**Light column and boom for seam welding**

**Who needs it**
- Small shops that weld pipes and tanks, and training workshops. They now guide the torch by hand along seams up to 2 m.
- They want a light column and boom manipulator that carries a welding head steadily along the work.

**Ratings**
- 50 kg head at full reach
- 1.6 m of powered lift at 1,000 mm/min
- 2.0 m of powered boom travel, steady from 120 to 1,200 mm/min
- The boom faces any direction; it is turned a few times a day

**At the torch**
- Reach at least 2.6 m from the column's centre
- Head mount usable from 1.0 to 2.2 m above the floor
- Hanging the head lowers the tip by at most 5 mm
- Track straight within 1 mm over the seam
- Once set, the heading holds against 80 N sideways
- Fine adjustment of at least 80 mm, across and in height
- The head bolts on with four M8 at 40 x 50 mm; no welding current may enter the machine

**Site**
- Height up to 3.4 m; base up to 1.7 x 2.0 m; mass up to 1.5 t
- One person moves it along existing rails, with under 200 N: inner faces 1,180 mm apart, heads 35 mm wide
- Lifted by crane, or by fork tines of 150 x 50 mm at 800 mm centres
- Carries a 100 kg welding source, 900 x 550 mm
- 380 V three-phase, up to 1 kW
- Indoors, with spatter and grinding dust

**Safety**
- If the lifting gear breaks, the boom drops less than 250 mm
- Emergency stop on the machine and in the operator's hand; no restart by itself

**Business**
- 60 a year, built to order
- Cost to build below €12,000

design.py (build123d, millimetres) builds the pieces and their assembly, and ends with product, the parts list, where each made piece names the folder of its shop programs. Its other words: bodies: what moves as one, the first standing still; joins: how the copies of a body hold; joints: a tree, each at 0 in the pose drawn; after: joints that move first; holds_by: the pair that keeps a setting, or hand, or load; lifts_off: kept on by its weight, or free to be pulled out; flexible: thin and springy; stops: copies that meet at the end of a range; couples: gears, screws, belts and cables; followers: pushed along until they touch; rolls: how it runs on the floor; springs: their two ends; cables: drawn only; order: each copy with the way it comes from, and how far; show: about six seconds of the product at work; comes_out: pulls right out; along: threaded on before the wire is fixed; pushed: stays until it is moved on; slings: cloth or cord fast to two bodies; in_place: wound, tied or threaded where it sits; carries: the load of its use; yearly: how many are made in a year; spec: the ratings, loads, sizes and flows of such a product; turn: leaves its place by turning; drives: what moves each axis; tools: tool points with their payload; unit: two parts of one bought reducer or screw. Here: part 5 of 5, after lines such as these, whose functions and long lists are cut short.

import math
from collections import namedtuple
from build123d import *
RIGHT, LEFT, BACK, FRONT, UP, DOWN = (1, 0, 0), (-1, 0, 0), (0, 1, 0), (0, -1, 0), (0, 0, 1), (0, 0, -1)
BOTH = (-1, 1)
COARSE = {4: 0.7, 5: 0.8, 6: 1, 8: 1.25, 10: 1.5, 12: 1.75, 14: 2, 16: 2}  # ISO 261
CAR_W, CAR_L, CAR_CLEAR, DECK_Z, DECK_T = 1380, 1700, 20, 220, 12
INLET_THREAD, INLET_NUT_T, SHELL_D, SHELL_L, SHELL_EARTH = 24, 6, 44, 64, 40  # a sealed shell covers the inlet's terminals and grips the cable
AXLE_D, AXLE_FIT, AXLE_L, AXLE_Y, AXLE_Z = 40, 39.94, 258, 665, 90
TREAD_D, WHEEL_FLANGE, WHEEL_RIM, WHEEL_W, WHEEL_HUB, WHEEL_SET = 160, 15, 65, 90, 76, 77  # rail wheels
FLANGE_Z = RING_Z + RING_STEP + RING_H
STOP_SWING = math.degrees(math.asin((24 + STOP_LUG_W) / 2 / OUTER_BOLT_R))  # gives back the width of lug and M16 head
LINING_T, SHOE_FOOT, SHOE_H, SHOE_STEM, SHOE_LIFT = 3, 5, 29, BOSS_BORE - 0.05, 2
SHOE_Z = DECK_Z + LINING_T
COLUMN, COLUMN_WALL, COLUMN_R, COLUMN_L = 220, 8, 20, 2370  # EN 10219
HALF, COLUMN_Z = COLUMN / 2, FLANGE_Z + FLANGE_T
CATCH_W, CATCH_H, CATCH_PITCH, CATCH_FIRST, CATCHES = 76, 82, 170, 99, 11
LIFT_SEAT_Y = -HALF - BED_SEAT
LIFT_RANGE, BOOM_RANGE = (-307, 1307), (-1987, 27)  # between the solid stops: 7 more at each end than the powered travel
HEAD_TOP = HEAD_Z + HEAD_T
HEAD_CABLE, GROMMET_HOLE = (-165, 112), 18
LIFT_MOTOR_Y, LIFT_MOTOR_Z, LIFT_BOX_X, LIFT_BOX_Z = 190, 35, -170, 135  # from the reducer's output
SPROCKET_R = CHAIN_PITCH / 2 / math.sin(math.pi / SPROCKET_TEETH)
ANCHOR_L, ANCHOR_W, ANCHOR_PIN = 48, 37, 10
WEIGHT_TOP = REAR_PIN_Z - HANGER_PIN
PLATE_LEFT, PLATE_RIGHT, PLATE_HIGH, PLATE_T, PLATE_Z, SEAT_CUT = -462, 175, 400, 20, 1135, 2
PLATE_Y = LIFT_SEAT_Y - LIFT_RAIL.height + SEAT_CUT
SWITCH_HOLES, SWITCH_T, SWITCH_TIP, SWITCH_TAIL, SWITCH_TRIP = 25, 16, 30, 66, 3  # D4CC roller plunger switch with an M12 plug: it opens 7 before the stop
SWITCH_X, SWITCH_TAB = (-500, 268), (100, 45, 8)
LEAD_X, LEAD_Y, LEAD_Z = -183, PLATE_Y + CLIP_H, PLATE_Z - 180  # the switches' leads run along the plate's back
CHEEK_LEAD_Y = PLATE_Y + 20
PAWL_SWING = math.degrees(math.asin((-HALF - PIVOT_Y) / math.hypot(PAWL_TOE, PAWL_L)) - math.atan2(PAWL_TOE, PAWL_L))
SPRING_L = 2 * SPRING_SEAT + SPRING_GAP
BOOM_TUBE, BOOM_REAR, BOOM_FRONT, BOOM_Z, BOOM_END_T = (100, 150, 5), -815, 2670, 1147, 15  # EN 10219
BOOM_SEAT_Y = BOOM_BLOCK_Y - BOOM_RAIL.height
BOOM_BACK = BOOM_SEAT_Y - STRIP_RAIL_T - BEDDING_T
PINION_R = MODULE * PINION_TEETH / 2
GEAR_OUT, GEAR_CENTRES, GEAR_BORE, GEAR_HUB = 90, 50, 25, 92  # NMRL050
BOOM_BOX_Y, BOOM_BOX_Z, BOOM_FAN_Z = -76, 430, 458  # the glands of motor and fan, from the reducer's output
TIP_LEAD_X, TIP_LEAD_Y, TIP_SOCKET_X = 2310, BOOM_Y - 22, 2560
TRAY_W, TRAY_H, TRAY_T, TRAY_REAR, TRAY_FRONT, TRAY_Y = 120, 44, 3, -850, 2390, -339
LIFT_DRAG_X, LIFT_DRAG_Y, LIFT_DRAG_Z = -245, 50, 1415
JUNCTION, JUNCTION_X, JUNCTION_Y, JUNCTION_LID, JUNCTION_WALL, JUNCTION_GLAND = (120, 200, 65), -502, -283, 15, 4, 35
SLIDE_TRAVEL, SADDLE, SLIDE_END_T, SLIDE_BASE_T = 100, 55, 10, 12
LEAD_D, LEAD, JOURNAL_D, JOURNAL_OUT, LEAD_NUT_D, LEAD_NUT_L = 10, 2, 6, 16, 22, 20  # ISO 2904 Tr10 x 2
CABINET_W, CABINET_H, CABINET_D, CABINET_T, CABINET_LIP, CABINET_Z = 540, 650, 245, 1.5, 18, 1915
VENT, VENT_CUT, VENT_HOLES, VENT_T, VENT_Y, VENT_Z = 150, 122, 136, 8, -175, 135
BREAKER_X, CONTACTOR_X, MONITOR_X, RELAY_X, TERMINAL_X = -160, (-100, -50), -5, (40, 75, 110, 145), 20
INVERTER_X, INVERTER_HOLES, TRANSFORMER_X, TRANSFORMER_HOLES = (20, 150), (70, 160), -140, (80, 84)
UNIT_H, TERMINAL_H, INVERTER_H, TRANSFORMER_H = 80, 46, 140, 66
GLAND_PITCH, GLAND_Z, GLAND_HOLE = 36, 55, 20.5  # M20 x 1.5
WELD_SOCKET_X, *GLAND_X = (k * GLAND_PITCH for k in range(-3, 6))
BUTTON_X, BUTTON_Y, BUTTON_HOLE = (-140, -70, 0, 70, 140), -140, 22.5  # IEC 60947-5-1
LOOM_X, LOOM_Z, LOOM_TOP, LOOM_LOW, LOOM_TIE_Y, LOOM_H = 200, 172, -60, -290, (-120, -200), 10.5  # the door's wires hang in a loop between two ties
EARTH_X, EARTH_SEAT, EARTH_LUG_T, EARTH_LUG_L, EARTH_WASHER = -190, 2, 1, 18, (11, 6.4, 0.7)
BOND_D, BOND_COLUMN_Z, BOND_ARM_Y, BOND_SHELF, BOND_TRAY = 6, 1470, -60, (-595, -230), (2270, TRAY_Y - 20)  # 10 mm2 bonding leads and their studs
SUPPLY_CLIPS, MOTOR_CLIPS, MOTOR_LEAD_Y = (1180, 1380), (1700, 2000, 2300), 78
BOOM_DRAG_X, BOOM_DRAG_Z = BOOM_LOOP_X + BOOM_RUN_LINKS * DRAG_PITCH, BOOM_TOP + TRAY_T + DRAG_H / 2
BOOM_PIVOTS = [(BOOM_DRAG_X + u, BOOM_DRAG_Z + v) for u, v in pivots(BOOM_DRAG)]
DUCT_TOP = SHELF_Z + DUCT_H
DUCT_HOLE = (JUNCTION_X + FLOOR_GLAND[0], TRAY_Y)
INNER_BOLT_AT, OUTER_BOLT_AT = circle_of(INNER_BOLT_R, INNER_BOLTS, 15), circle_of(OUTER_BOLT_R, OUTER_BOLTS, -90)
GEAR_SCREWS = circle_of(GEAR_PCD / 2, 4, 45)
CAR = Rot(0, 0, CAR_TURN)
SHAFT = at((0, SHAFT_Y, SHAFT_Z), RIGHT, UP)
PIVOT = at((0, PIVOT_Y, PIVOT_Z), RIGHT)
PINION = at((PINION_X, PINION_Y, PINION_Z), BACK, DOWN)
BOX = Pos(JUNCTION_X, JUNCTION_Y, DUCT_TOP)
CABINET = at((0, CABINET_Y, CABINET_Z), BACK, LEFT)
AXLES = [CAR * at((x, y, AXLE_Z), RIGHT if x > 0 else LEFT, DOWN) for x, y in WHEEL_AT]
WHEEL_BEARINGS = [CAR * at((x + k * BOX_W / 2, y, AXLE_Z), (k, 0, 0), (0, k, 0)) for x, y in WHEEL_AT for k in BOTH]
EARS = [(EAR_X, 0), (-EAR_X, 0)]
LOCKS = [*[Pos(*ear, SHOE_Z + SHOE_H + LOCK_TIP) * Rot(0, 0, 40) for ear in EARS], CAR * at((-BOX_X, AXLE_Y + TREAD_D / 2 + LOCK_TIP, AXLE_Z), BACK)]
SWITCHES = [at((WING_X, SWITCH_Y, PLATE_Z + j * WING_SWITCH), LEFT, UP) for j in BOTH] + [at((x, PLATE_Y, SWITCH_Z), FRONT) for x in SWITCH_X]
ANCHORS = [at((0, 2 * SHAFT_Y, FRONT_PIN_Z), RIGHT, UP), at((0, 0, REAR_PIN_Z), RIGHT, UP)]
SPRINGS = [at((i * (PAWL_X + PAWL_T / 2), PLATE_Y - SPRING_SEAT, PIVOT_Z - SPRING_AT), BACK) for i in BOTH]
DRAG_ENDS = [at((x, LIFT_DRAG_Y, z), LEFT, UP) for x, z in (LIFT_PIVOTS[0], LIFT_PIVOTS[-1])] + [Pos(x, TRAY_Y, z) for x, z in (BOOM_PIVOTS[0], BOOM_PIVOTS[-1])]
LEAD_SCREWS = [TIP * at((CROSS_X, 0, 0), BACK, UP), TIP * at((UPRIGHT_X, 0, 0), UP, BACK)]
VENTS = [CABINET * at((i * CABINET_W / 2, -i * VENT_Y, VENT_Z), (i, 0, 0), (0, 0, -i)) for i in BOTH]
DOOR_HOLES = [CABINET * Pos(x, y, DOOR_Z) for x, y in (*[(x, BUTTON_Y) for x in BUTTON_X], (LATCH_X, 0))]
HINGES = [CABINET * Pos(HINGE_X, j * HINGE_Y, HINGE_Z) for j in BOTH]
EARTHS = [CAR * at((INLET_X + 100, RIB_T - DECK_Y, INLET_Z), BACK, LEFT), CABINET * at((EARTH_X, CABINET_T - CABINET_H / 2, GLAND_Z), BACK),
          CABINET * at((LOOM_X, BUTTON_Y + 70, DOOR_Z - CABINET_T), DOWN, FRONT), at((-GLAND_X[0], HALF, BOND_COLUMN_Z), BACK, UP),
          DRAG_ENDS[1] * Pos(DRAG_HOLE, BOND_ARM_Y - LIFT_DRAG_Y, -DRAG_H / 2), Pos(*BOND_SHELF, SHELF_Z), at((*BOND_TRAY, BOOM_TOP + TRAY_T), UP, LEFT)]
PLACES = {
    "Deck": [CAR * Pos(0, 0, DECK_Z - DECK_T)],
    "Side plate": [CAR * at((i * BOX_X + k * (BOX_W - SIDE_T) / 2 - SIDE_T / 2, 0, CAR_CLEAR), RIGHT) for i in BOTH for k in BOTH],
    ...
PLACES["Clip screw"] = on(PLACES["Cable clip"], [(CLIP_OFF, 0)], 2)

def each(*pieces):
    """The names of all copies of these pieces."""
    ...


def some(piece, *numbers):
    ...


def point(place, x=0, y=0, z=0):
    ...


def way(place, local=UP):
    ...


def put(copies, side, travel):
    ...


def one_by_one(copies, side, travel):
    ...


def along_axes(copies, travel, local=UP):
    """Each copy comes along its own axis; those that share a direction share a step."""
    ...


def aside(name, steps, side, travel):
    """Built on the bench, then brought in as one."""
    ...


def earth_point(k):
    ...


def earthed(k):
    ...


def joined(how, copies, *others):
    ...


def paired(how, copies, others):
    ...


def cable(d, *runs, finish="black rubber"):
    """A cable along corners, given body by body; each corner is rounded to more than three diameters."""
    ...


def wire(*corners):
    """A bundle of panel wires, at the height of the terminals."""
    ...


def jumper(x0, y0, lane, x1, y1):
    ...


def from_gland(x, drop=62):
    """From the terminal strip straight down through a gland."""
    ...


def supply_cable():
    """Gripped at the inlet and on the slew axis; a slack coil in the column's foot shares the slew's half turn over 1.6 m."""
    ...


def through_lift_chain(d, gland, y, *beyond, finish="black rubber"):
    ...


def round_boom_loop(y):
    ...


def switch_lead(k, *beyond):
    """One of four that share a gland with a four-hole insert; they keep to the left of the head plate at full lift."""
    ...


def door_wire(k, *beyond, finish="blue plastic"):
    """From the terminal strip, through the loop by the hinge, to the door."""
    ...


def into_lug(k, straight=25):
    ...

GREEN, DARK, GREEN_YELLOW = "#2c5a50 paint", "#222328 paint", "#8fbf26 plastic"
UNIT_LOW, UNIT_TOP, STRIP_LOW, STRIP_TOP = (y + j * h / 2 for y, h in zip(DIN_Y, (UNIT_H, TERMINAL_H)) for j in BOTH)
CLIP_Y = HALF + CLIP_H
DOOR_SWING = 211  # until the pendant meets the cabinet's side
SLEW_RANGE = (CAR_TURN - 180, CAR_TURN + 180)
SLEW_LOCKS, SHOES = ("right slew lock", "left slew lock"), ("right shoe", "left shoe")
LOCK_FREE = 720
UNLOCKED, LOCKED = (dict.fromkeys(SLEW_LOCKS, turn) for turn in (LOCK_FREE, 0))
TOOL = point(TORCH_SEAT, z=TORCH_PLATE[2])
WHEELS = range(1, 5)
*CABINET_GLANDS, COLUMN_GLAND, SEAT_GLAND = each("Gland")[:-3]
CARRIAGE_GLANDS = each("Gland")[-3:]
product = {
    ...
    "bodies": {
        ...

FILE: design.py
        "boom": each("Boom tube", "Boom end plate", "Rail strip", "Strip bedding", "Strip screw", "Boom rail", "Boom rail screw", "Rack", "Rack screw", "Stop pad", "Cam pad", "Rear tray", "Front tray", "Tray brace", "Tray nut",
                     "Boom drag chain", "Slide base", "Slide base screw", "Slide cheek", "Cheek screw")
        + each("Stop block")[2:] + each("Stop screw")[4:] + each("Trip cam")[2:] + each("Cam screw")[2:] + each("Slide rod")[:2] + each("Screw bush")[:2] + each("Thrust race")[:2] + each("Slide screw")[:4]
        + some("Drag chain screw", 5, 6) + ["Drag chain end-3", "Grommet-3", "Socket-2"] + earth_point(7),
        "door": each("Cabinet door", "Door tab", "Hinge eye leaf", "Latch body", "Stop button", "Jog button", "Selector", "Start button", "Door nut", "Pendant") + ["Loom tie-2"] + earth_point(3),
        "latch": each("Latch spindle", "Latch cam", "Latch screw"),
        "cross screw": ["Lead screw-1", "Slide knob-1", "Slide set screw-3"] + each("Thrust washer")[:2],
        "cross saddle": each("Cross saddle", "Slide cap", "Slide guard", "Guard screw", "Thumb screw") + each("Slide rod")[2:] + each("Screw bush")[2:] + each("Thrust race")[2:]
        + each("Rod bush")[:4] + each("Slide screw")[4:11] + ["Lead nut-1", "Slide set screw-1"],
        "height screw": ["Lead screw-2", "Slide knob-2", "Slide set screw-4"] + each("Thrust washer")[2:],
        "torch saddle": each("Torch saddle", "Torch insulator", "Torch plate", "Insulating bush", "Torch washer") + each("Rod bush")[4:] + each("Slide screw")[11:] + ["Lead nut-2", "Slide set screw-2"],
    },
    "joins": [  # MAG fillets, stitched along the long seams; the cabinet's seams and corners are welded shut; the beads aren't drawn
        *joined("weld", each("Side plate", "Cross plate", "Seat rib", "Box end", "Brake end", "Lifting lug", "Ring seat"), "Deck-1"),
        *joined("weld", each("Cross plate"), "Side plate-2", "Side plate-3"),
        *joined("weld", each("Seat rib"), "Cross plate-2", "Cross plate-3"),
        *joined("weld", ["Box end-1", "Brake end-1"], "Side plate-1", "Side plate-2"),
        *joined("weld", some("Box end", 2, 3), "Side plate-3", "Side plate-4"),
        *paired("weld", each("Lifting lug"), some("Side plate", 2, 2, 3, 3)),
        *joined("weld", each("Foot flange", "Head plate", "Rail bed", "Platform beam", "Cabinet bar", "Chain stand"), "Column tube-1"),
        *joined("weld", ["Column tube-1", "Foot flange-1"], *each("Gusset")[:2]),
        *joined("weld", ["Column tube-1", "Head plate-1"], *each("Gusset")[2:-1]),
        *joined("weld", each("Riser wall"), "Head plate-1", "Riser top-1"),
        *joined("weld", each("Platform arm"), "Platform beam-1", "Platform rail-1"),
        *joined("weld", each("Platform tie"), *each("Platform rail")),
        *joined("weld", "Bearing post-1", "Post foot-1"),
        *joined("weld", each("Hanger lug"), "Weight slab-1"),
        *joined("weld", each("Carriage cheek", "Carriage wing", "Pawl lug", "Buffer seat", "Shelf post", "Chain arm") + ["Switch tab-1"], "Carriage plate-1"),
        *paired("weld", each("Buffer seat"), each("Pawl lug")),
        *joined("weld", "Switch tab-2", "Carriage cheek-1"),
        *joined("weld", "Shelf-1", "Shelf post-1", "Gusset-11", "Duct-1"),
        *joined("weld", "Gusset-11", "Shelf post-1"),
        *joined("weld", each("Boom end plate", "Stop pad", "Cam pad", "Rear tray", "Front tray"), "Boom tube-1"),
        *joined("weld", "Boom tube-1", *each("Tray brace")),
        *joined("weld", "Rear tray-1", "Front tray-1", *each("Tray brace")[:2]),
        *joined("weld", "Front tray-1", *each("Tray brace")[2:]),
        *joined("weld", each("Cabinet roof", "Cabinet floor", "Hinge pin leaf"), "Cabinet shell-1"),
        *joined("weld", each("Hinge eye leaf", "Door tab"), "Cabinet door-1"),
        *paired("weld", each("Earth stud"), ["Cross plate-1", "Cabinet floor-1", "Cabinet door-1", "Column tube-1", "Chain arm-1", "Shelf-1", "Front tray-1"]),  # stud welded, and capped while the paint goes on
        *paired("press", each("Lock pad", "Tommy bar"), 2 * each("Lock screw")),
        *paired("press", some("Anchor pin", 1, 1, 2, 2), each("Pawl", "Hanger lug")),
        *paired("press", each("Ball knob"), some("Tommy bar", 1, 1, 2, 2, 3, 3)),
        *joined("press", each("Lock boss"), "Foot flange-1"),
        *joined("press", "Gland insert-1", CARRIAGE_GLANDS[0]),
        *paired("press", each("Rod bush"), 4 * each("Cross saddle") + 4 * each("Torch saddle")),
        *paired("press", each("Screw bush"), each("Slide cheek", "Slide cap")),
        *paired("press", each("Rib grommet", "Grommet"), ["Cross plate-2", "Head plate-1", "Carriage cheek-1", "Boom tube-1"]),
        *paired("snap", 2 * each("Lift drag chain") + 2 * each("Boom drag chain"), each("Drag chain end")),
        *joined("snap", each("Breaker", "Contactor", "Phase monitor", "Relay"), "DIN rail-1"),
        *joined("snap", "Terminal strip-1", "DIN rail-2"),
        *paired("glue", each("Lock lining"), each("Lock shoe")),
        *joined("glue", each("Slew buffer"), "Ring seat-1"),
        *paired("glue", 2 * each("Strip bedding"), each("Rail strip") + 2 * each("Boom tube")),
        *paired("glue", each("Door gasket", "Loom tie"), 2 * each("Cabinet shell") + each("Cabinet door")),
        *joined("magnet", "Pendant-1", "Cabinet door-1"),
        *joined("rests", "Weight floor-1", "Column tube-1"),
    ],
    "joints": [
        {"name": "slew", "type": "hinge", "on": "car", "moves": "column", "at": (0, 0, FLANGE_Z), "axis": UP, "range": SLEW_RANGE, "after": UNLOCKED, "holds_by": ["Lock lining-1", "Deck-1"]},
        {"name": "lift", "type": "slide", "on": "column", "moves": "carriage", "at": (0, LIFT_SEAT_Y, PLATE_Z), "axis": UP, "range": LIFT_RANGE},
        {"name": "boom", "type": "slide", "on": "carriage", "moves": "boom", "at": (0, BOOM_SEAT_Y, BOOM_Z), "axis": RIGHT, "range": BOOM_RANGE},
        {"name": "tip cross", "type": "slide", "on": "boom", "moves": "cross saddle", "at": point(LEAD_SCREWS[0]), "axis": BACK, "range": [-SLIDE_TRAVEL / 2, SLIDE_TRAVEL / 2], "holds_by": ["Lead nut-1", "Lead screw-1"]},
        {"name": "tip height", "type": "slide", "on": "cross saddle", "moves": "torch saddle", "at": point(LEAD_SCREWS[1]), "axis": UP, "range": [0, SLIDE_TRAVEL], "holds_by": ["Lead nut-2", "Lead screw-2"]},
        {"name": "cross knob", "type": "hinge", "on": "boom", "moves": "cross screw", "at": point(LEAD_SCREWS[0]), "axis": BACK},
        {"name": "height knob", "type": "hinge", "on": "cross saddle", "moves": "height screw", "at": point(LEAD_SCREWS[1]), "axis": UP},
        {"name": "sprocket", "type": "hinge", "on": "column", "moves": "sprocket", "at": point(SHAFT), "axis": RIGHT},
        {"name": "counterweight", "type": "slide", "on": "column", "moves": "counterweight", "at": (0, 0, WEIGHT_TOP), "axis": DOWN, "range": LIFT_RANGE},
        {"name": "pinion", "type": "hinge", "on": "carriage", "moves": "pinion", "at": point(PINION), "axis": BACK},
        {"name": "fall arrest", "type": "hinge", "on": "carriage", "moves": "pawl", "at": point(PIVOT), "axis": RIGHT, "range": [0, PAWL_SWING], "after": {"lift": -CATCH_H}, "holds_by": "load"},  # there its toes face a window
        {"name": "stop ring", "type": "hinge", "on": "car", "moves": "stop ring", "at": (0, 0, DECK_Z), "axis": UP, "range": [-STOP_SWING, STOP_SWING]},
        *[{"name": name, "type": "screw", "on": body, "moves": name, "at": point(lock), "axis": way(lock), "pitch": COARSE[16], "range": [0, 360 * depth / COARSE[16]], "comes_out": True}
          for name, body, lock, depth in zip((*SLEW_LOCKS, "parking screw"), ("column", "column", "car"), LOCKS, 2 * [COLUMN_Z - SHOE_Z - SHOE_H] + [(CAR_L - TREAD_D) / 2 - AXLE_Y])],
        *[{"name": name, "type": "slide", "on": "column", "moves": name, "at": (*ear, SHOE_Z), "axis": UP, "range": [0, SHOE_LIFT], "after": {lock: LOCK_FREE}} for name, lock, ear in zip(SHOES, SLEW_LOCKS, EARS)],
        *[{"name": f"wheel {k}", "type": "hinge", "on": "car", "moves": f"wheel {k}", "at": point(axle), "axis": way(CAR, RIGHT)} for k, axle in zip(WHEELS, AXLES)],
        *[{"name": f"limit {k}", "type": "slide", "on": "carriage", "moves": f"plunger {k}", "at": point(switch, 0, SWITCH_TIP, SWITCH_T / 2), "axis": way(switch, FRONT), "range": [0, 5]}
          for k, switch in enumerate(SWITCHES, 1)],
        {"name": "door", "type": "hinge", "on": "column", "moves": "door", "at": point(HINGES[0]), "axis": UP, "range": [0, DOOR_SWING], "lifts_off": True, "holds_by": "hand"},
        {"name": "latch", "type": "hinge", "on": "door", "moves": "latch", "at": point(DOOR_HOLES[-1]), "axis": BACK, "range": [0, 90]},  # a quarter turn takes the cam behind the cabinet's lip
    ],
    "stops": [
        *[{"joint": "lift", "at": end, "between": ["Carriage wing-1", f"Stop block-{k}"]} for k, end in enumerate(LIFT_RANGE, 1)],
        {"joint": "boom", "at": BOOM_RANGE[1], "between": ["Stop block-3", "Carriage plate-1"]},
        {"joint": "boom", "at": BOOM_RANGE[0], "between": ["Stop block-4", "Carriage cheek-1"]},
        *[{"joint": "slew", "at": end, "between": ["Stop ring-1", f"Slew buffer-{k}"]} for k, end in enumerate(SLEW_RANGE, 1)],
        *[{"joint": name, "at": 0, "between": [f"Lock lining-{k}", "Deck-1"]} for k, name in enumerate(SHOES, 1)],
        *[{"joint": name, "at": SHOE_LIFT, "between": [f"Lock shoe-{k}", f"Lock boss-{k}"]} for k, name in enumerate(SHOES, 1)],
        *[{"joint": "tip cross", "at": j * SLIDE_TRAVEL / 2, "between": ["Cross saddle-1", f"Slide cheek-{k}"]} for k, j in enumerate(BOTH, 1)],
        *[{"joint": "tip height", "at": end, "between": ["Torch saddle-1", f"Slide cap-{k}"]} for k, end in enumerate((0, SLIDE_TRAVEL), 1)],
        {"joint": "fall arrest", "at": 0, "between": ["Pawl-1", "Carriage plate-1"]},
        {"joint": "fall arrest", "at": PAWL_SWING, "between": ["Pawl-1", "Column tube-1"]},
    ],
    "couples": [
        {"follows": "sprocket", "drive": "lift", "ratio": -math.degrees(1 / SPROCKET_R), "cable": True},
        {"follows": "counterweight", "drive": "lift", "ratio": 1, "cable": True},
        {"follows": "pinion", "drive": "boom", "ratio": -math.degrees(1 / PINION_R), "between": ["Pinion shaft-1", "Rack-1"]},
        {"follows": "cross knob", "drive": "tip cross", "ratio": -360 / LEAD, "between": ["Lead screw-1", "Lead nut-1"], "unit": True},
        {"follows": "height knob", "drive": "tip height", "ratio": -360 / LEAD, "between": ["Lead screw-2", "Lead nut-2"], "unit": True},
    ],
    "followers": [
        {"joint": "stop ring", "between": ["Stop ring-1", "Slew stop screw-1"], "pushed": True},
        *[{"joint": name, "between": [f"Lock lining-{k}", "Deck-1"], "toward": -1} for k, name in enumerate(SHOES, 1)],
        *[{"joint": f"limit {k}", "between": [f"Switch plunger-{k}", trip], "toward": -1} for k, trip in enumerate(each("Trip cam"), 1)],
    ],
    "drives": [
        # the reducer's 390 N m on the sprocket's 78 mm radius; the inverter's current limit sets the peak for starting; 1,000 mm a minute at 54 Hz
        {"joint": "lift", "by": ["Lift gearmotor-1", "Lift output-1"], "rated": 4900, "peak": 7000, "speed": 16.7, "brake": True},
        # 30 N m at the pinion, and the clutch slips at 45; 120 to 1,200 mm a minute at 5 to 50 Hz; the worm holds the boom
        {"joint": "boom", "by": ["Boom gearmotor-1", "Boom output-1"], "rated": 1500, "peak": 2250, "speed": 20, "brake": False},
    ],
    "tools": [{"on": "Torch plate-1", "at": TOOL, "payload_kg": 50}],
    "rolls": {"along": way(CAR, BACK), "wheels": [[f"wheel {k}", f"Wheel-{k}"] for k in WHEELS]},
    "slings": [["Lift drag chain-1", "column", "carriage"], ["Boom drag chain-1", "boom", "carriage"]],  # each is fast to two bodies, and rolls between them in a loop no tighter than its bend radius
    "springs": [{"copy": f"Pawl spring-{k}", "from": ["carriage", point(seat)], "to": ["pawl", point(seat, z=SPRING_L)]} for k, seat in enumerate(SPRINGS, 1)],
    # Rails: 380 V three-phase with neutral and earth, 10 A: inlet, a torsion-rated 5 x 1.5 cable through the slewing ring, terminals, breaker, main contactor, both inverters.
    #        24 V AC, 4 A: control transformer; feeds contactors, relays, pilot lamp, the cabinet's fan, pendant and limit switches.
    # Lift motor, 1.1 A: inverter 1, whose over-torque trip stops it at 4,000 N once it runs, before a snagged head can tip the car. One 7 x 1 cable up the column's left side.
    # Its spring brake, 0.1 A: contactor 2, whose coil the brake relay of inverter 1 switches. It is open only while the motor has torque, and closes at every stop, limit and trip.
    # Boom motor, 0.8 A: inverter 2, by a screened 7 x 1 cable through the lift drag chain, with two cores from the motor's thermal switch to the inverter's trip input.
    # Its forced fan, 220 V 0.2 A: a steady 50 Hz from the main contactor and a fuse terminal, by a 3 x 0.75 cable of its own through the lift drag chain.
    # Four limit switches: M12 leads, junction box, 18 x 0.5 cable through the lift drag chain, one relay each, which blocks that direction at its inverter.
    # Welding head: socket at the boom's tip, boom drag chain, junction box. Welding source and rolls: socket under the cabinet.
    # The stop buttons of door and pendant and the phase monitor lie in series with both contactors' coils: the drives lose power and the brake closes.
    # The start button pulls in the main contactor alone, and its own contact holds it, so nothing starts again by itself.
    # Earth: car, cabinet and door have a stud each, and the strip's earth terminals bond the panel and the motors. 10 mm2 leads run from them to a stud on the column,
    #        through the lift drag chain to the carriage, and on through the boom drag chain to the boom, so no bearing is in the path. The torch plate is insulated.
    # There are no encoders and no custom board. A cable or a bundle of panel wires is drawn as one strand
    "cables": [
        {"d": 4, "finish": "blackened steel", "through": [
            ["carriage", point(ANCHORS[0], ANCHOR_L), UP], ["column", point(SHAFT, 0, SPROCKET_R), UP], ["sprocket", point(SHAFT, SPROCKET_R), BACK],
            ["column", point(SHAFT, 0, -SPROCKET_R), DOWN], ["counterweight", point(ANCHORS[1], ANCHOR_L), DOWN]]},
        supply_cable(),
        cable(10, ("column", *from_gland(GLAND_X[3]), (-HALF - 30, HALF - 10, from_gland(0)[1][2]), (-CLIP_Y, MOTOR_LEAD_Y, MOTOR_CLIPS[0] - 60), (-CLIP_Y, MOTOR_LEAD_Y, MOTOR_CLIPS[-1] + 30),
                   (*HEAD_CABLE, MOTOR_CLIPS[-1] + 120), (*HEAD_CABLE, HEAD_TOP + 60), *[point(PLACES["Lift gearmotor"][0], LIFT_BOX_X, LIFT_MOTOR_Y + y, z) for y, z in ((120, -40), (120, LIFT_BOX_Z), (65, LIFT_BOX_Z))])),
        through_lift_chain(BOND_D, GLAND_X[4], LIFT_DRAG_Y - 30, *into_lug(4, 70), finish=GREEN_YELLOW),
        through_lift_chain(10, GLAND_X[5], LIFT_DRAG_Y - 12, point(BOX, 0, 180, JUNCTION_GLAND), point(BOX, 0, 45, JUNCTION_GLAND)),
        through_lift_chain(10, GLAND_X[6], LIFT_DRAG_Y + 10, *[point(PLACES["Boom gearmotor"][0], -GEAR_CENTRES - x, BOOM_BOX_Y, BOOM_BOX_Z) for x in (110, 54)]),
        through_lift_chain(7, GLAND_X[7], LIFT_DRAG_Y + 30, *[point(PLACES["Boom gearmotor"][0], -GEAR_CENTRES - x, 0, BOOM_FAN_Z) for x in (125, 85)]),
        cable(8, ("carriage", point(BOX, 10, 30, JUNCTION_GLAND + 8), (*DUCT_HOLE, DUCT_TOP + JUNCTION_GLAND + 8), (*DUCT_HOLE, BOOM_PIVOTS[-1][1]), point(DRAG_ENDS[3])),
              ("boom", *round_boom_loop(TRAY_Y), point(DRAG_ENDS[2], 110), (TIP_LEAD_X, TIP_LEAD_Y, BOOM_DRAG_Z),
               (TIP_LEAD_X, TIP_LEAD_Y, BOOM_Z), (TIP_SOCKET_X, TIP_LEAD_Y, BOOM_Z), (TIP_SOCKET_X, BOOM_BACK - 12, BOOM_Z))),
        *[switch_lead(k, point(SWITCHES[k], 0, -SWITCH_TAIL - 75, SWITCH_T / 2)) for k in (0, 1)],
        switch_lead(2, (PLATE_LEFT - 6, LEAD_Y, LEAD_Z), (SWITCH_X[0], PLATE_Y - SWITCH_T / 2, LEAD_Z)),
        switch_lead(3, (PLATE_RIGHT - 40, LEAD_Y, LEAD_Z), *[(PLATE_RIGHT + x, CHEEK_LEAD_Y, LEAD_Z) for x in (-12, 28)], (SWITCH_X[1], PLATE_Y - SWITCH_T / 2, LEAD_Z)),
        cable(8, ("column", *from_gland(GLAND_X[1], 260)), ("door", *[point(PLACES["Pendant"][0], 0, -y, 21) for y in (400, 145)])),  # the pendant's lead is 8 m long
        *[door_wire(k, *[point(CABINET, along, BUTTON_Y, LOOM_Z + 5 * k) for along in (LOOM_X - 5 * k, x)], point(DOOR_HOLES[k], z=-45)) for k, x in enumerate(BUTTON_X)],
        cable(4, ("car", point(PLACES["Supply inlet"][0], 8.5, 0, -INLET_THREAD), point(PLACES["Inlet shell"][0], 8.5, 0, SHELL_EARTH),
                  point(EARTHS[0], EARTH_LUG_L + 25, 0, INLET_NUT_T + SHELL_EARTH), *into_lug(0)), finish=GREEN_YELLOW),
        cable(4, ("column", point(CABINET, EARTH_X + EARTH_LUG_L + 25, STRIP_LOW, GLAND_Z), *into_lug(1)), finish=GREEN_YELLOW),
        door_wire(len(BUTTON_X), *into_lug(2), finish=GREEN_YELLOW),
        cable(BOND_D, ("column", *from_gland(GLAND_X[0]), *into_lug(3)), finish=GREEN_YELLOW),
        cable(BOND_D, ("carriage", *into_lug(5, 140)[::-1], (BOND_SHELF[0] + EARTH_LUG_L + 140, BOND_TRAY[1], BOOM_PIVOTS[-1][1]), point(DRAG_ENDS[3], 0, BOND_TRAY[1] - TRAY_Y)),
              ("boom", *round_boom_loop(BOND_TRAY[1]), point(DRAG_ENDS[2], 80, BOND_TRAY[1] - TRAY_Y), *into_lug(6)), finish=GREEN_YELLOW),
        cable(4, ("column", point(CABINET, -120, STRIP_TOP, GLAND_Z), point(CABINET, -120, VENT_Y + 15, GLAND_Z), point(CABINET, -120, VENT_Y + 15, VENT_Z), point(VENTS[0], 0, 15, -48)), finish="blue plastic"),
        wire((-150, STRIP_TOP), (-150, STRIP_TOP + 35), (-215, STRIP_TOP + 35), (-215, UNIT_TOP + 30), (BREAKER_X, UNIT_TOP + 30), (BREAKER_X, UNIT_TOP)),
        jumper(BREAKER_X + 10, UNIT_LOW, UNIT_LOW - 25, CONTACTOR_X[0] - 12, UNIT_LOW),
        jumper(BREAKER_X - 15, UNIT_LOW, UNIT_LOW - 70, TRANSFORMER_X, TRANSFORMER_H / 2),

        *[jumper(CONTACTOR_X[0] + 10 - 8 * k, UNIT_LOW, UNIT_LOW - 60 - 15 * k, x, INVERTER_H / 2) for k, x in enumerate(INVERTER_X)],
        jumper(CONTACTOR_X[1] + 15, UNIT_LOW, UNIT_LOW - 40, INVERTER_X[0] + 15, INVERTER_H / 2),  # the brake relay
        jumper(CONTACTOR_X[0] - 5, UNIT_LOW, UNIT_LOW - 40, CONTACTOR_X[0] + 34, STRIP_TOP),  # the forced fan's feed
        *[jumper(a + 3, UNIT_TOP, UNIT_TOP + 25, b - 3, UNIT_TOP) for a, b in zip((*CONTACTOR_X, MONITOR_X, *RELAY_X), (CONTACTOR_X[1], MONITOR_X, *RELAY_X))],
        *[wire((x, UNIT_LOW), (x, UNIT_LOW - 15), (70 + 10 * k, UNIT_LOW - 50), (70 + 10 * k, STRIP_TOP)) for k, x in enumerate(RELAY_X)],
        *[wire((x, y), (x, STRIP_TOP)) for x, y in ((CONTACTOR_X[0] + 18, UNIT_LOW), (CONTACTOR_X[1], UNIT_LOW), (TRANSFORMER_X, -TRANSFORMER_H / 2), *[(x + i * 12, -INVERTER_H / 2) for x in INVERTER_X for i in BOTH])],
        wire((WELD_SOCKET_X, STRIP_LOW), (WELD_SOCKET_X, 12 - CABINET_H / 2)),
    ],
    "order": [
        *aside("car", [
            {"put": ["Deck-1"]},
            put("Ring seat-1", UP, 30),
            put(some("Side plate", 2, 3), DOWN, 30),
            put(each("Cross plate"), DOWN, 200),
            put(each("Seat rib"), DOWN, 200),
            put(each("Box end", "Brake end"), DOWN, 200),
            put(some("Side plate", 1, 4), DOWN, 200),
            put(each("Lifting lug"), UP, 30),
            put(each("Wheel"), DOWN, 200),
            *[step for k, axle in zip(WHEELS, AXLES) for step in aside(f"axle {k}", [{"put": [f"Axle-{k}"]}, put(f"Wheel key-{k}", DOWN, 15)], way(axle), 220)],
            *[put([f"Wheel bearing-{k}", f"Wheel bearing ring-{k}"], way(place), 60) for k, place in enumerate(WHEEL_BEARINGS, 1)],
            *along_axes(each("Wheel bearing bolt", "Axle set screw", "Wheel set screw", "Supply inlet", "Rib grommet"), 35),
            *along_axes(each("Inlet nut"), 20),
            *along_axes(each("Inlet shell") + [SEAT_GLAND], 20),
            *earthed(1),
        ], UP, 50),
        put(each("Stop ring", "Slew buffer"), UP, 30),
        *aside("slewing ring", [{"put": each("Slew inner ring", "Slew outer ring")}, *one_by_one(["Washer-1", "Washer-2", "Slew stop screw-1"], DOWN, 30)], UP, 30),
        put(each("Inner ring screw"), UP, 70),
        *aside("column", [
            {"put": ["Column tube-1"]},
            put("Foot flange-1", DOWN, 30),
            put("Head plate-1", UP, 30),
            put("Rail bed-1", FRONT, 30),
            *along_axes(each("Gusset")[:-1], 60, (1, 1, 0)),
            put(each("Riser wall"), UP, 30),
            put("Riser top-1", UP, 30),
            put(each("Platform beam", "Cabinet bar", "Chain stand"), BACK, 100),
            put(each("Platform arm"), BACK, 30),
            *one_by_one(["Platform rail-1", *each("Platform tie"), "Platform rail-2"], BACK, 80),
            *aside("counterweight", [
                {"put": ["Weight slab-1"]},
                put(each("Hanger lug"), UP, 30),
                put("Chain anchor-2", UP, 40),
                put("Anchor pin-2", RIGHT, 75),
                put("Weight guide-1", DOWN, 30),
                put(each("Guide screw"), DOWN, 30),
            ], DOWN, COLUMN_L),
            *aside("weight floor", [{"put": ["Weight floor-1"]}, put("Weight buffer-1", UP, 25)], BACK, COLUMN + 10),
            *earthed(4),
            put(each("Lock boss"), DOWN, 25),
            *[step for k, name in enumerate(SHOES, 1) for step in aside(name, [{"put": [f"Lock shoe-{k}"]}, put(f"Lock lining-{k}", DOWN, 10)], DOWN, 30)],
            put(each("Lift rail"), FRONT, 40),
            put(each("Lift rail screw"), FRONT, 40),
            put(each("Lift block"), DOWN, 600),
            put(each("Stop block")[:2] + each("Trip cam")[:2], LEFT, 20),
            put(each("Stop screw")[:4] + each("Cam screw")[:2], LEFT, 75),
            put("Grommet-1", UP, 20),
        ], UP, 60),
        *[{"put": [f"Flange screw-{k}"], "path": [(0, 0, 200), (x, y, 0)]} for k, (x, y) in enumerate(OUTER_BOLT_AT, 1)],
        *[step for k, lock in enumerate(LOCKS, 1) for step in aside(f"lock screw {k}", [
            {"put": [f"Lock screw-{k}"]}, put(f"Lock pad-{k}", way(lock, DOWN), 15), *along_axes([f"Tommy bar-{k}"], 70), *along_axes(some("Ball knob", 2 * k - 1, 2 * k), 20)], way(lock), 120)],
        *aside("carriage", [
            {"put": ["Carriage plate-1"]},
            *one_by_one(["Carriage cheek-1", "Switch tab-2"], RIGHT, 30),
            put(each("Carriage wing", "Pawl lug", "Chain arm") + ["Switch tab-1"], BACK, 30),
            put(each("Buffer seat"), BACK, 45),
            *one_by_one(each("Shelf post", "Shelf", "Duct"), UP, 30),
            put("Gusset-11", (0, -1, -1), 40),
            *earthed(5),
            *earthed(6),
            put(each("Pawl spring"), BACK, 30),
            put(each("Crush tube"), DOWN, 20),
            put(each("Pivot block"), DOWN, 60),
            *aside("pawls", [{"put": ["Pawl-1"]}, *one_by_one(["Anchor pin-1", "Chain anchor-1", "Pawl-2"], RIGHT, 60)], BACK, 50),
            put(each("Pawl spacer") + some("Pawl washer", 1, 2), BACK, 40),
            put("Pawl pivot-1", LEFT, 250),
            put("Pawl washer-3", RIGHT, 15),
            put("Pivot clip-1", UP, 25),
            *[put([f"Limit switch-{k}", f"Switch plunger-{k}"], way(switch), 30) for k, switch in enumerate(SWITCHES, 1)],
            *along_axes(each("Switch screw"), 30),
            *along_axes(each("Cable clip")[5:] + ["Grommet-2"], 20),
            put(each("Clip screw")[5:], BACK, 20),
            *aside("junction box", [{"put": ["Junction box-1"]}, *along_axes(CARRIAGE_GLANDS, 15), put("Gland insert-1", RIGHT, 15)], UP, 30),
            put(each("Sealing washer"), UP, 80),
            put(each("Junction foot screw"), UP, 80),
            put("Junction lid-1", UP, 30),
            put(each("Junction lid screw"), UP, 30),
        ], FRONT, 300),
        put(each("Carriage screw"), FRONT, 35),
        put(each("Boom block"), FRONT, 30),
        put(each("Boom block screw"), FRONT, 50),
        put(each("Lift gearmotor", "Lift output"), UP, 30),
        put(each("Reducer foot screw"), UP, 36),
        put(each("Reducer foot nut"), DOWN, 20),
        *aside("lift shaft", [{"put": ["Lift shaft-1"]}, put(each("Lift key"), UP, 15), put("Sprocket-1", LEFT, 175), put("Sprocket set screw-1", UP, 30)], LEFT, 130),
        *one_by_one(["End washer-1", "End bolt-1"], RIGHT, 30),
        put("Post shim-1", LEFT, 50),
        *aside("post", [{"put": ["Post foot-1"]}, put("Bearing post-1", UP, 30), put(each("Head bearing", "Head bearing ring"), RIGHT, 20), put(each("Post bolt")[4:], RIGHT, 35)], LEFT, 50),
        put(each("Post bolt")[:4] + ["Shaft set screw-1"], UP, 35),
        {"put": ["Lift chain-1"], "in_place": "threaded"},
        *aside("boom", [
            {"put": ["Boom tube-1"]},
            put("Boom end plate-1", LEFT, 30),
            put("Boom end plate-2", RIGHT, 30),
            put(each("Stop pad", "Cam pad"), BACK, 30),
            *one_by_one(each("Rear tray", "Front tray"), UP, 30),
            put(each("Tray brace"), (0, -1, -1), 40),
            *earthed(7),
            *one_by_one(each("Strip bedding"), BACK, 20),
            *aside("boom guide", [
                {"put": ["Rail strip-1"]},
                put("Rail strip-2", LEFT, 30),
                put(each("Rack", "Boom rail"), BACK, 40),
                put(each("Rack screw", "Boom rail screw"), BACK, 35),
            ], BACK, 30),
            put(each("Strip screw") + ["Socket-2"], BACK, 45),
            put("Grommet-3", UP, 20),
        ], RIGHT, 1200),
        put(each("Trip cam")[2:] + each("Stop block")[2:], BACK, 60),
        put(each("Cam screw")[2:] + each("Stop screw")[4:], BACK, 75),
        *aside("boom drive", [
            {"put": each("Boom gearmotor", "Boom output")},
            put("Gear plate-1", FRONT, 20),
            put(each("Gear screw"), FRONT, 40),
            *[{"put": [f"Gear nut-{k}"], "path": [(0, 18, 0), (4 * x, 0, 0)]} for k, (x, _) in enumerate(GEAR_SCREWS, 1)],
            *aside("pinion", [{"put": ["Pinion shaft-1"]}, put("Drive key-1", DOWN, 15)], FRONT, 170),
            *one_by_one(["End washer-2", "End bolt-2"], BACK, 30),
        ], BACK, 70),
        put(each("Gear plate bolt"), BACK, 160),
        put("Slide base-1", RIGHT, 20),
        put(each("Slide base screw"), RIGHT, 40),
        *aside("tip slide", [
            {"put": ["Torch saddle-1"]},
            put(some("Rod bush", 5, 6), UP, 25),
            put(some("Rod bush", 7, 8), DOWN, 25),
            put(["Lead screw-2", "Lead nut-2"], DOWN, 190),
            put("Slide set screw-2", BACK, 20),
            put(each("Slide rod")[2:], UP, 65),
            *[put([f"Thrust washer-{k}", f"Thrust race-{k}"], side, 35) for k, side in ((3, DOWN), (4, UP))],
            *[step for k, side in ((1, DOWN), (2, UP)) for step in aside(f"slide cap {k}", [{"put": [f"Slide cap-{k}"]}, *along_axes([f"Screw bush-{k + 2}"], 15)], side, 35)],
            *aside("cross saddle", [{"put": ["Cross saddle-1"]}, put(some("Rod bush", 1, 2), FRONT, 25), put(some("Rod bush", 3, 4), BACK, 25),
                                    put(["Lead screw-1", "Lead nut-1"], BACK, 130), put("Slide set screw-1", RIGHT, 15)], LEFT, 45),
            *along_axes(each("Slide screw")[4:11] + ["Thumb screw-1"], 25),
            put("Slide guard-1", BACK, 20),
            put(each("Guard screw"), BACK, 20),
            *one_by_one(each("Torch insulator", "Torch plate"), RIGHT, 20),
            put(each("Insulating bush"), RIGHT, 20),
            put(each("Torch washer"), RIGHT, 20),
            put(each("Slide screw")[11:], RIGHT, 30),
            put(each("Slide rod")[:2], BACK, 115),
            *[put([f"Thrust washer-{k}", f"Thrust race-{k}"], side, 35) for k, side in ((1, FRONT), (2, BACK))],
            *[step for k, side in ((1, FRONT), (2, BACK)) for step in aside(f"slide cheek {k}", [{"put": [f"Slide cheek-{k}"]}, *along_axes([f"Screw bush-{k}"], 15)], side, 35)],
            *along_axes(each("Slide screw")[:4] + each("Slide knob"), 25),
            *along_axes(some("Slide set screw", 3, 4), 10),
        ], RIGHT, 30),
        *along_axes(each("Cheek screw"), 25),
        *along_axes(each("Drag chain end"), 15),
        *along_axes(each("Drag chain screw", "Shelf screw"), 22),
        put(each("Tray nut", "Shelf nut"), DOWN, 15),
        put("Lift drag chain-1", DOWN, 80),
        put("Boom drag chain-1", LEFT, 80),
        *aside("cabinet", [
            {"put": ["Cabinet shell-1"]},
            put("Cabinet roof-1", UP, 30),
            put("Cabinet floor-1", DOWN, 30),
            put(each("Hinge pin leaf"), LEFT, 20),
            put(each("Panel spacer"), BACK, 270),
            put(each("Spacer screw")[:4], FRONT, 15),
            put(CABINET_GLANDS + ["Socket-1"], DOWN, 20),
            put(each("Gland nut"), UP, 20),
            *earthed(2),
        ], BACK, 30),
        put(each("Cabinet screw"), BACK, 290),
        *aside("panel", [
            {"put": ["Mounting panel-1"]},
            put(each("DIN rail", "Inverter", "Transformer"), BACK, 20),
            put(each("Panel screw"), BACK, 15),
            put(each("Breaker", "Contactor", "Phase monitor", "Relay", "Terminal strip"), BACK, 150),
        ], BACK, 260),
        put(each("Spacer screw")[4:], BACK, 260),
        *along_axes(each("Filter fan", "Outlet filter"), 55),
        *along_axes(each("Vent screw"), 20),
        put("Door gasket-1", BACK, 30),
        put("Loom tie-1", RIGHT, 30),
        {"group": "door", "steps": [
            {"put": ["Cabinet door-1"]},
            put(each("Hinge eye leaf"), LEFT, 20),
            put("Door tab-1", FRONT, 20),
            *earthed(3),
            put("Loom tie-2", FRONT, 20),
            put(each("Stop button", "Jog button", "Selector", "Start button", "Latch body", "Latch spindle"), BACK, 50),
            put(each("Door nut"), FRONT, 50),
            *one_by_one(each("Latch cam", "Latch screw"), FRONT, 50),
        ]},
        {"put": ["@door"], "turn": {"at": point(HINGES[0]), "axis": UP, "angle": 90}, "from": UP, "travel": 30},
        put("Pendant-1", BACK, 30),
        put(each("Hatch cover") + [COLUMN_GLAND], BACK, 20),
        put(each("Hatch screw"), BACK, 20),
        *along_axes(each("Cable clip")[:5], 100),
        *along_axes(each("Clip screw")[:5], 100),
    ],
    "show": [
        {"move": {"latch": 90, **UNLOCKED, "boom": -1200}, "seconds": 1.2},
        {"move": {"slew": -35, "lift": 900}, "seconds": 1.5},
        {"move": {**LOCKED, "tip cross": 30, "tip height": 60}, "seconds": 0.7},
        {"move": {"boom": 0}, "seconds": 2, "steady": True},
        {"move": {**UNLOCKED, "tip cross": 0, "tip height": 0}, "seconds": 0.5},
        {"move": {"slew": 0, "lift": 0}, "seconds": 1.3},
    ],
    "carries": [{"on": ["Torch plate-1"], "newtons": 490}, {"on": each("Platform rail"), "newtons": 1000}],
    "spec": {"grams": 1250000, "volts": 380, "watts": 900,
             "flows": [{"of": "air", "in": point(VENTS[0], 29, 35, VENT_T - 2), "out": point(VENTS[1], 29, 35, VENT_T - 2), "bore": 6}]},
}
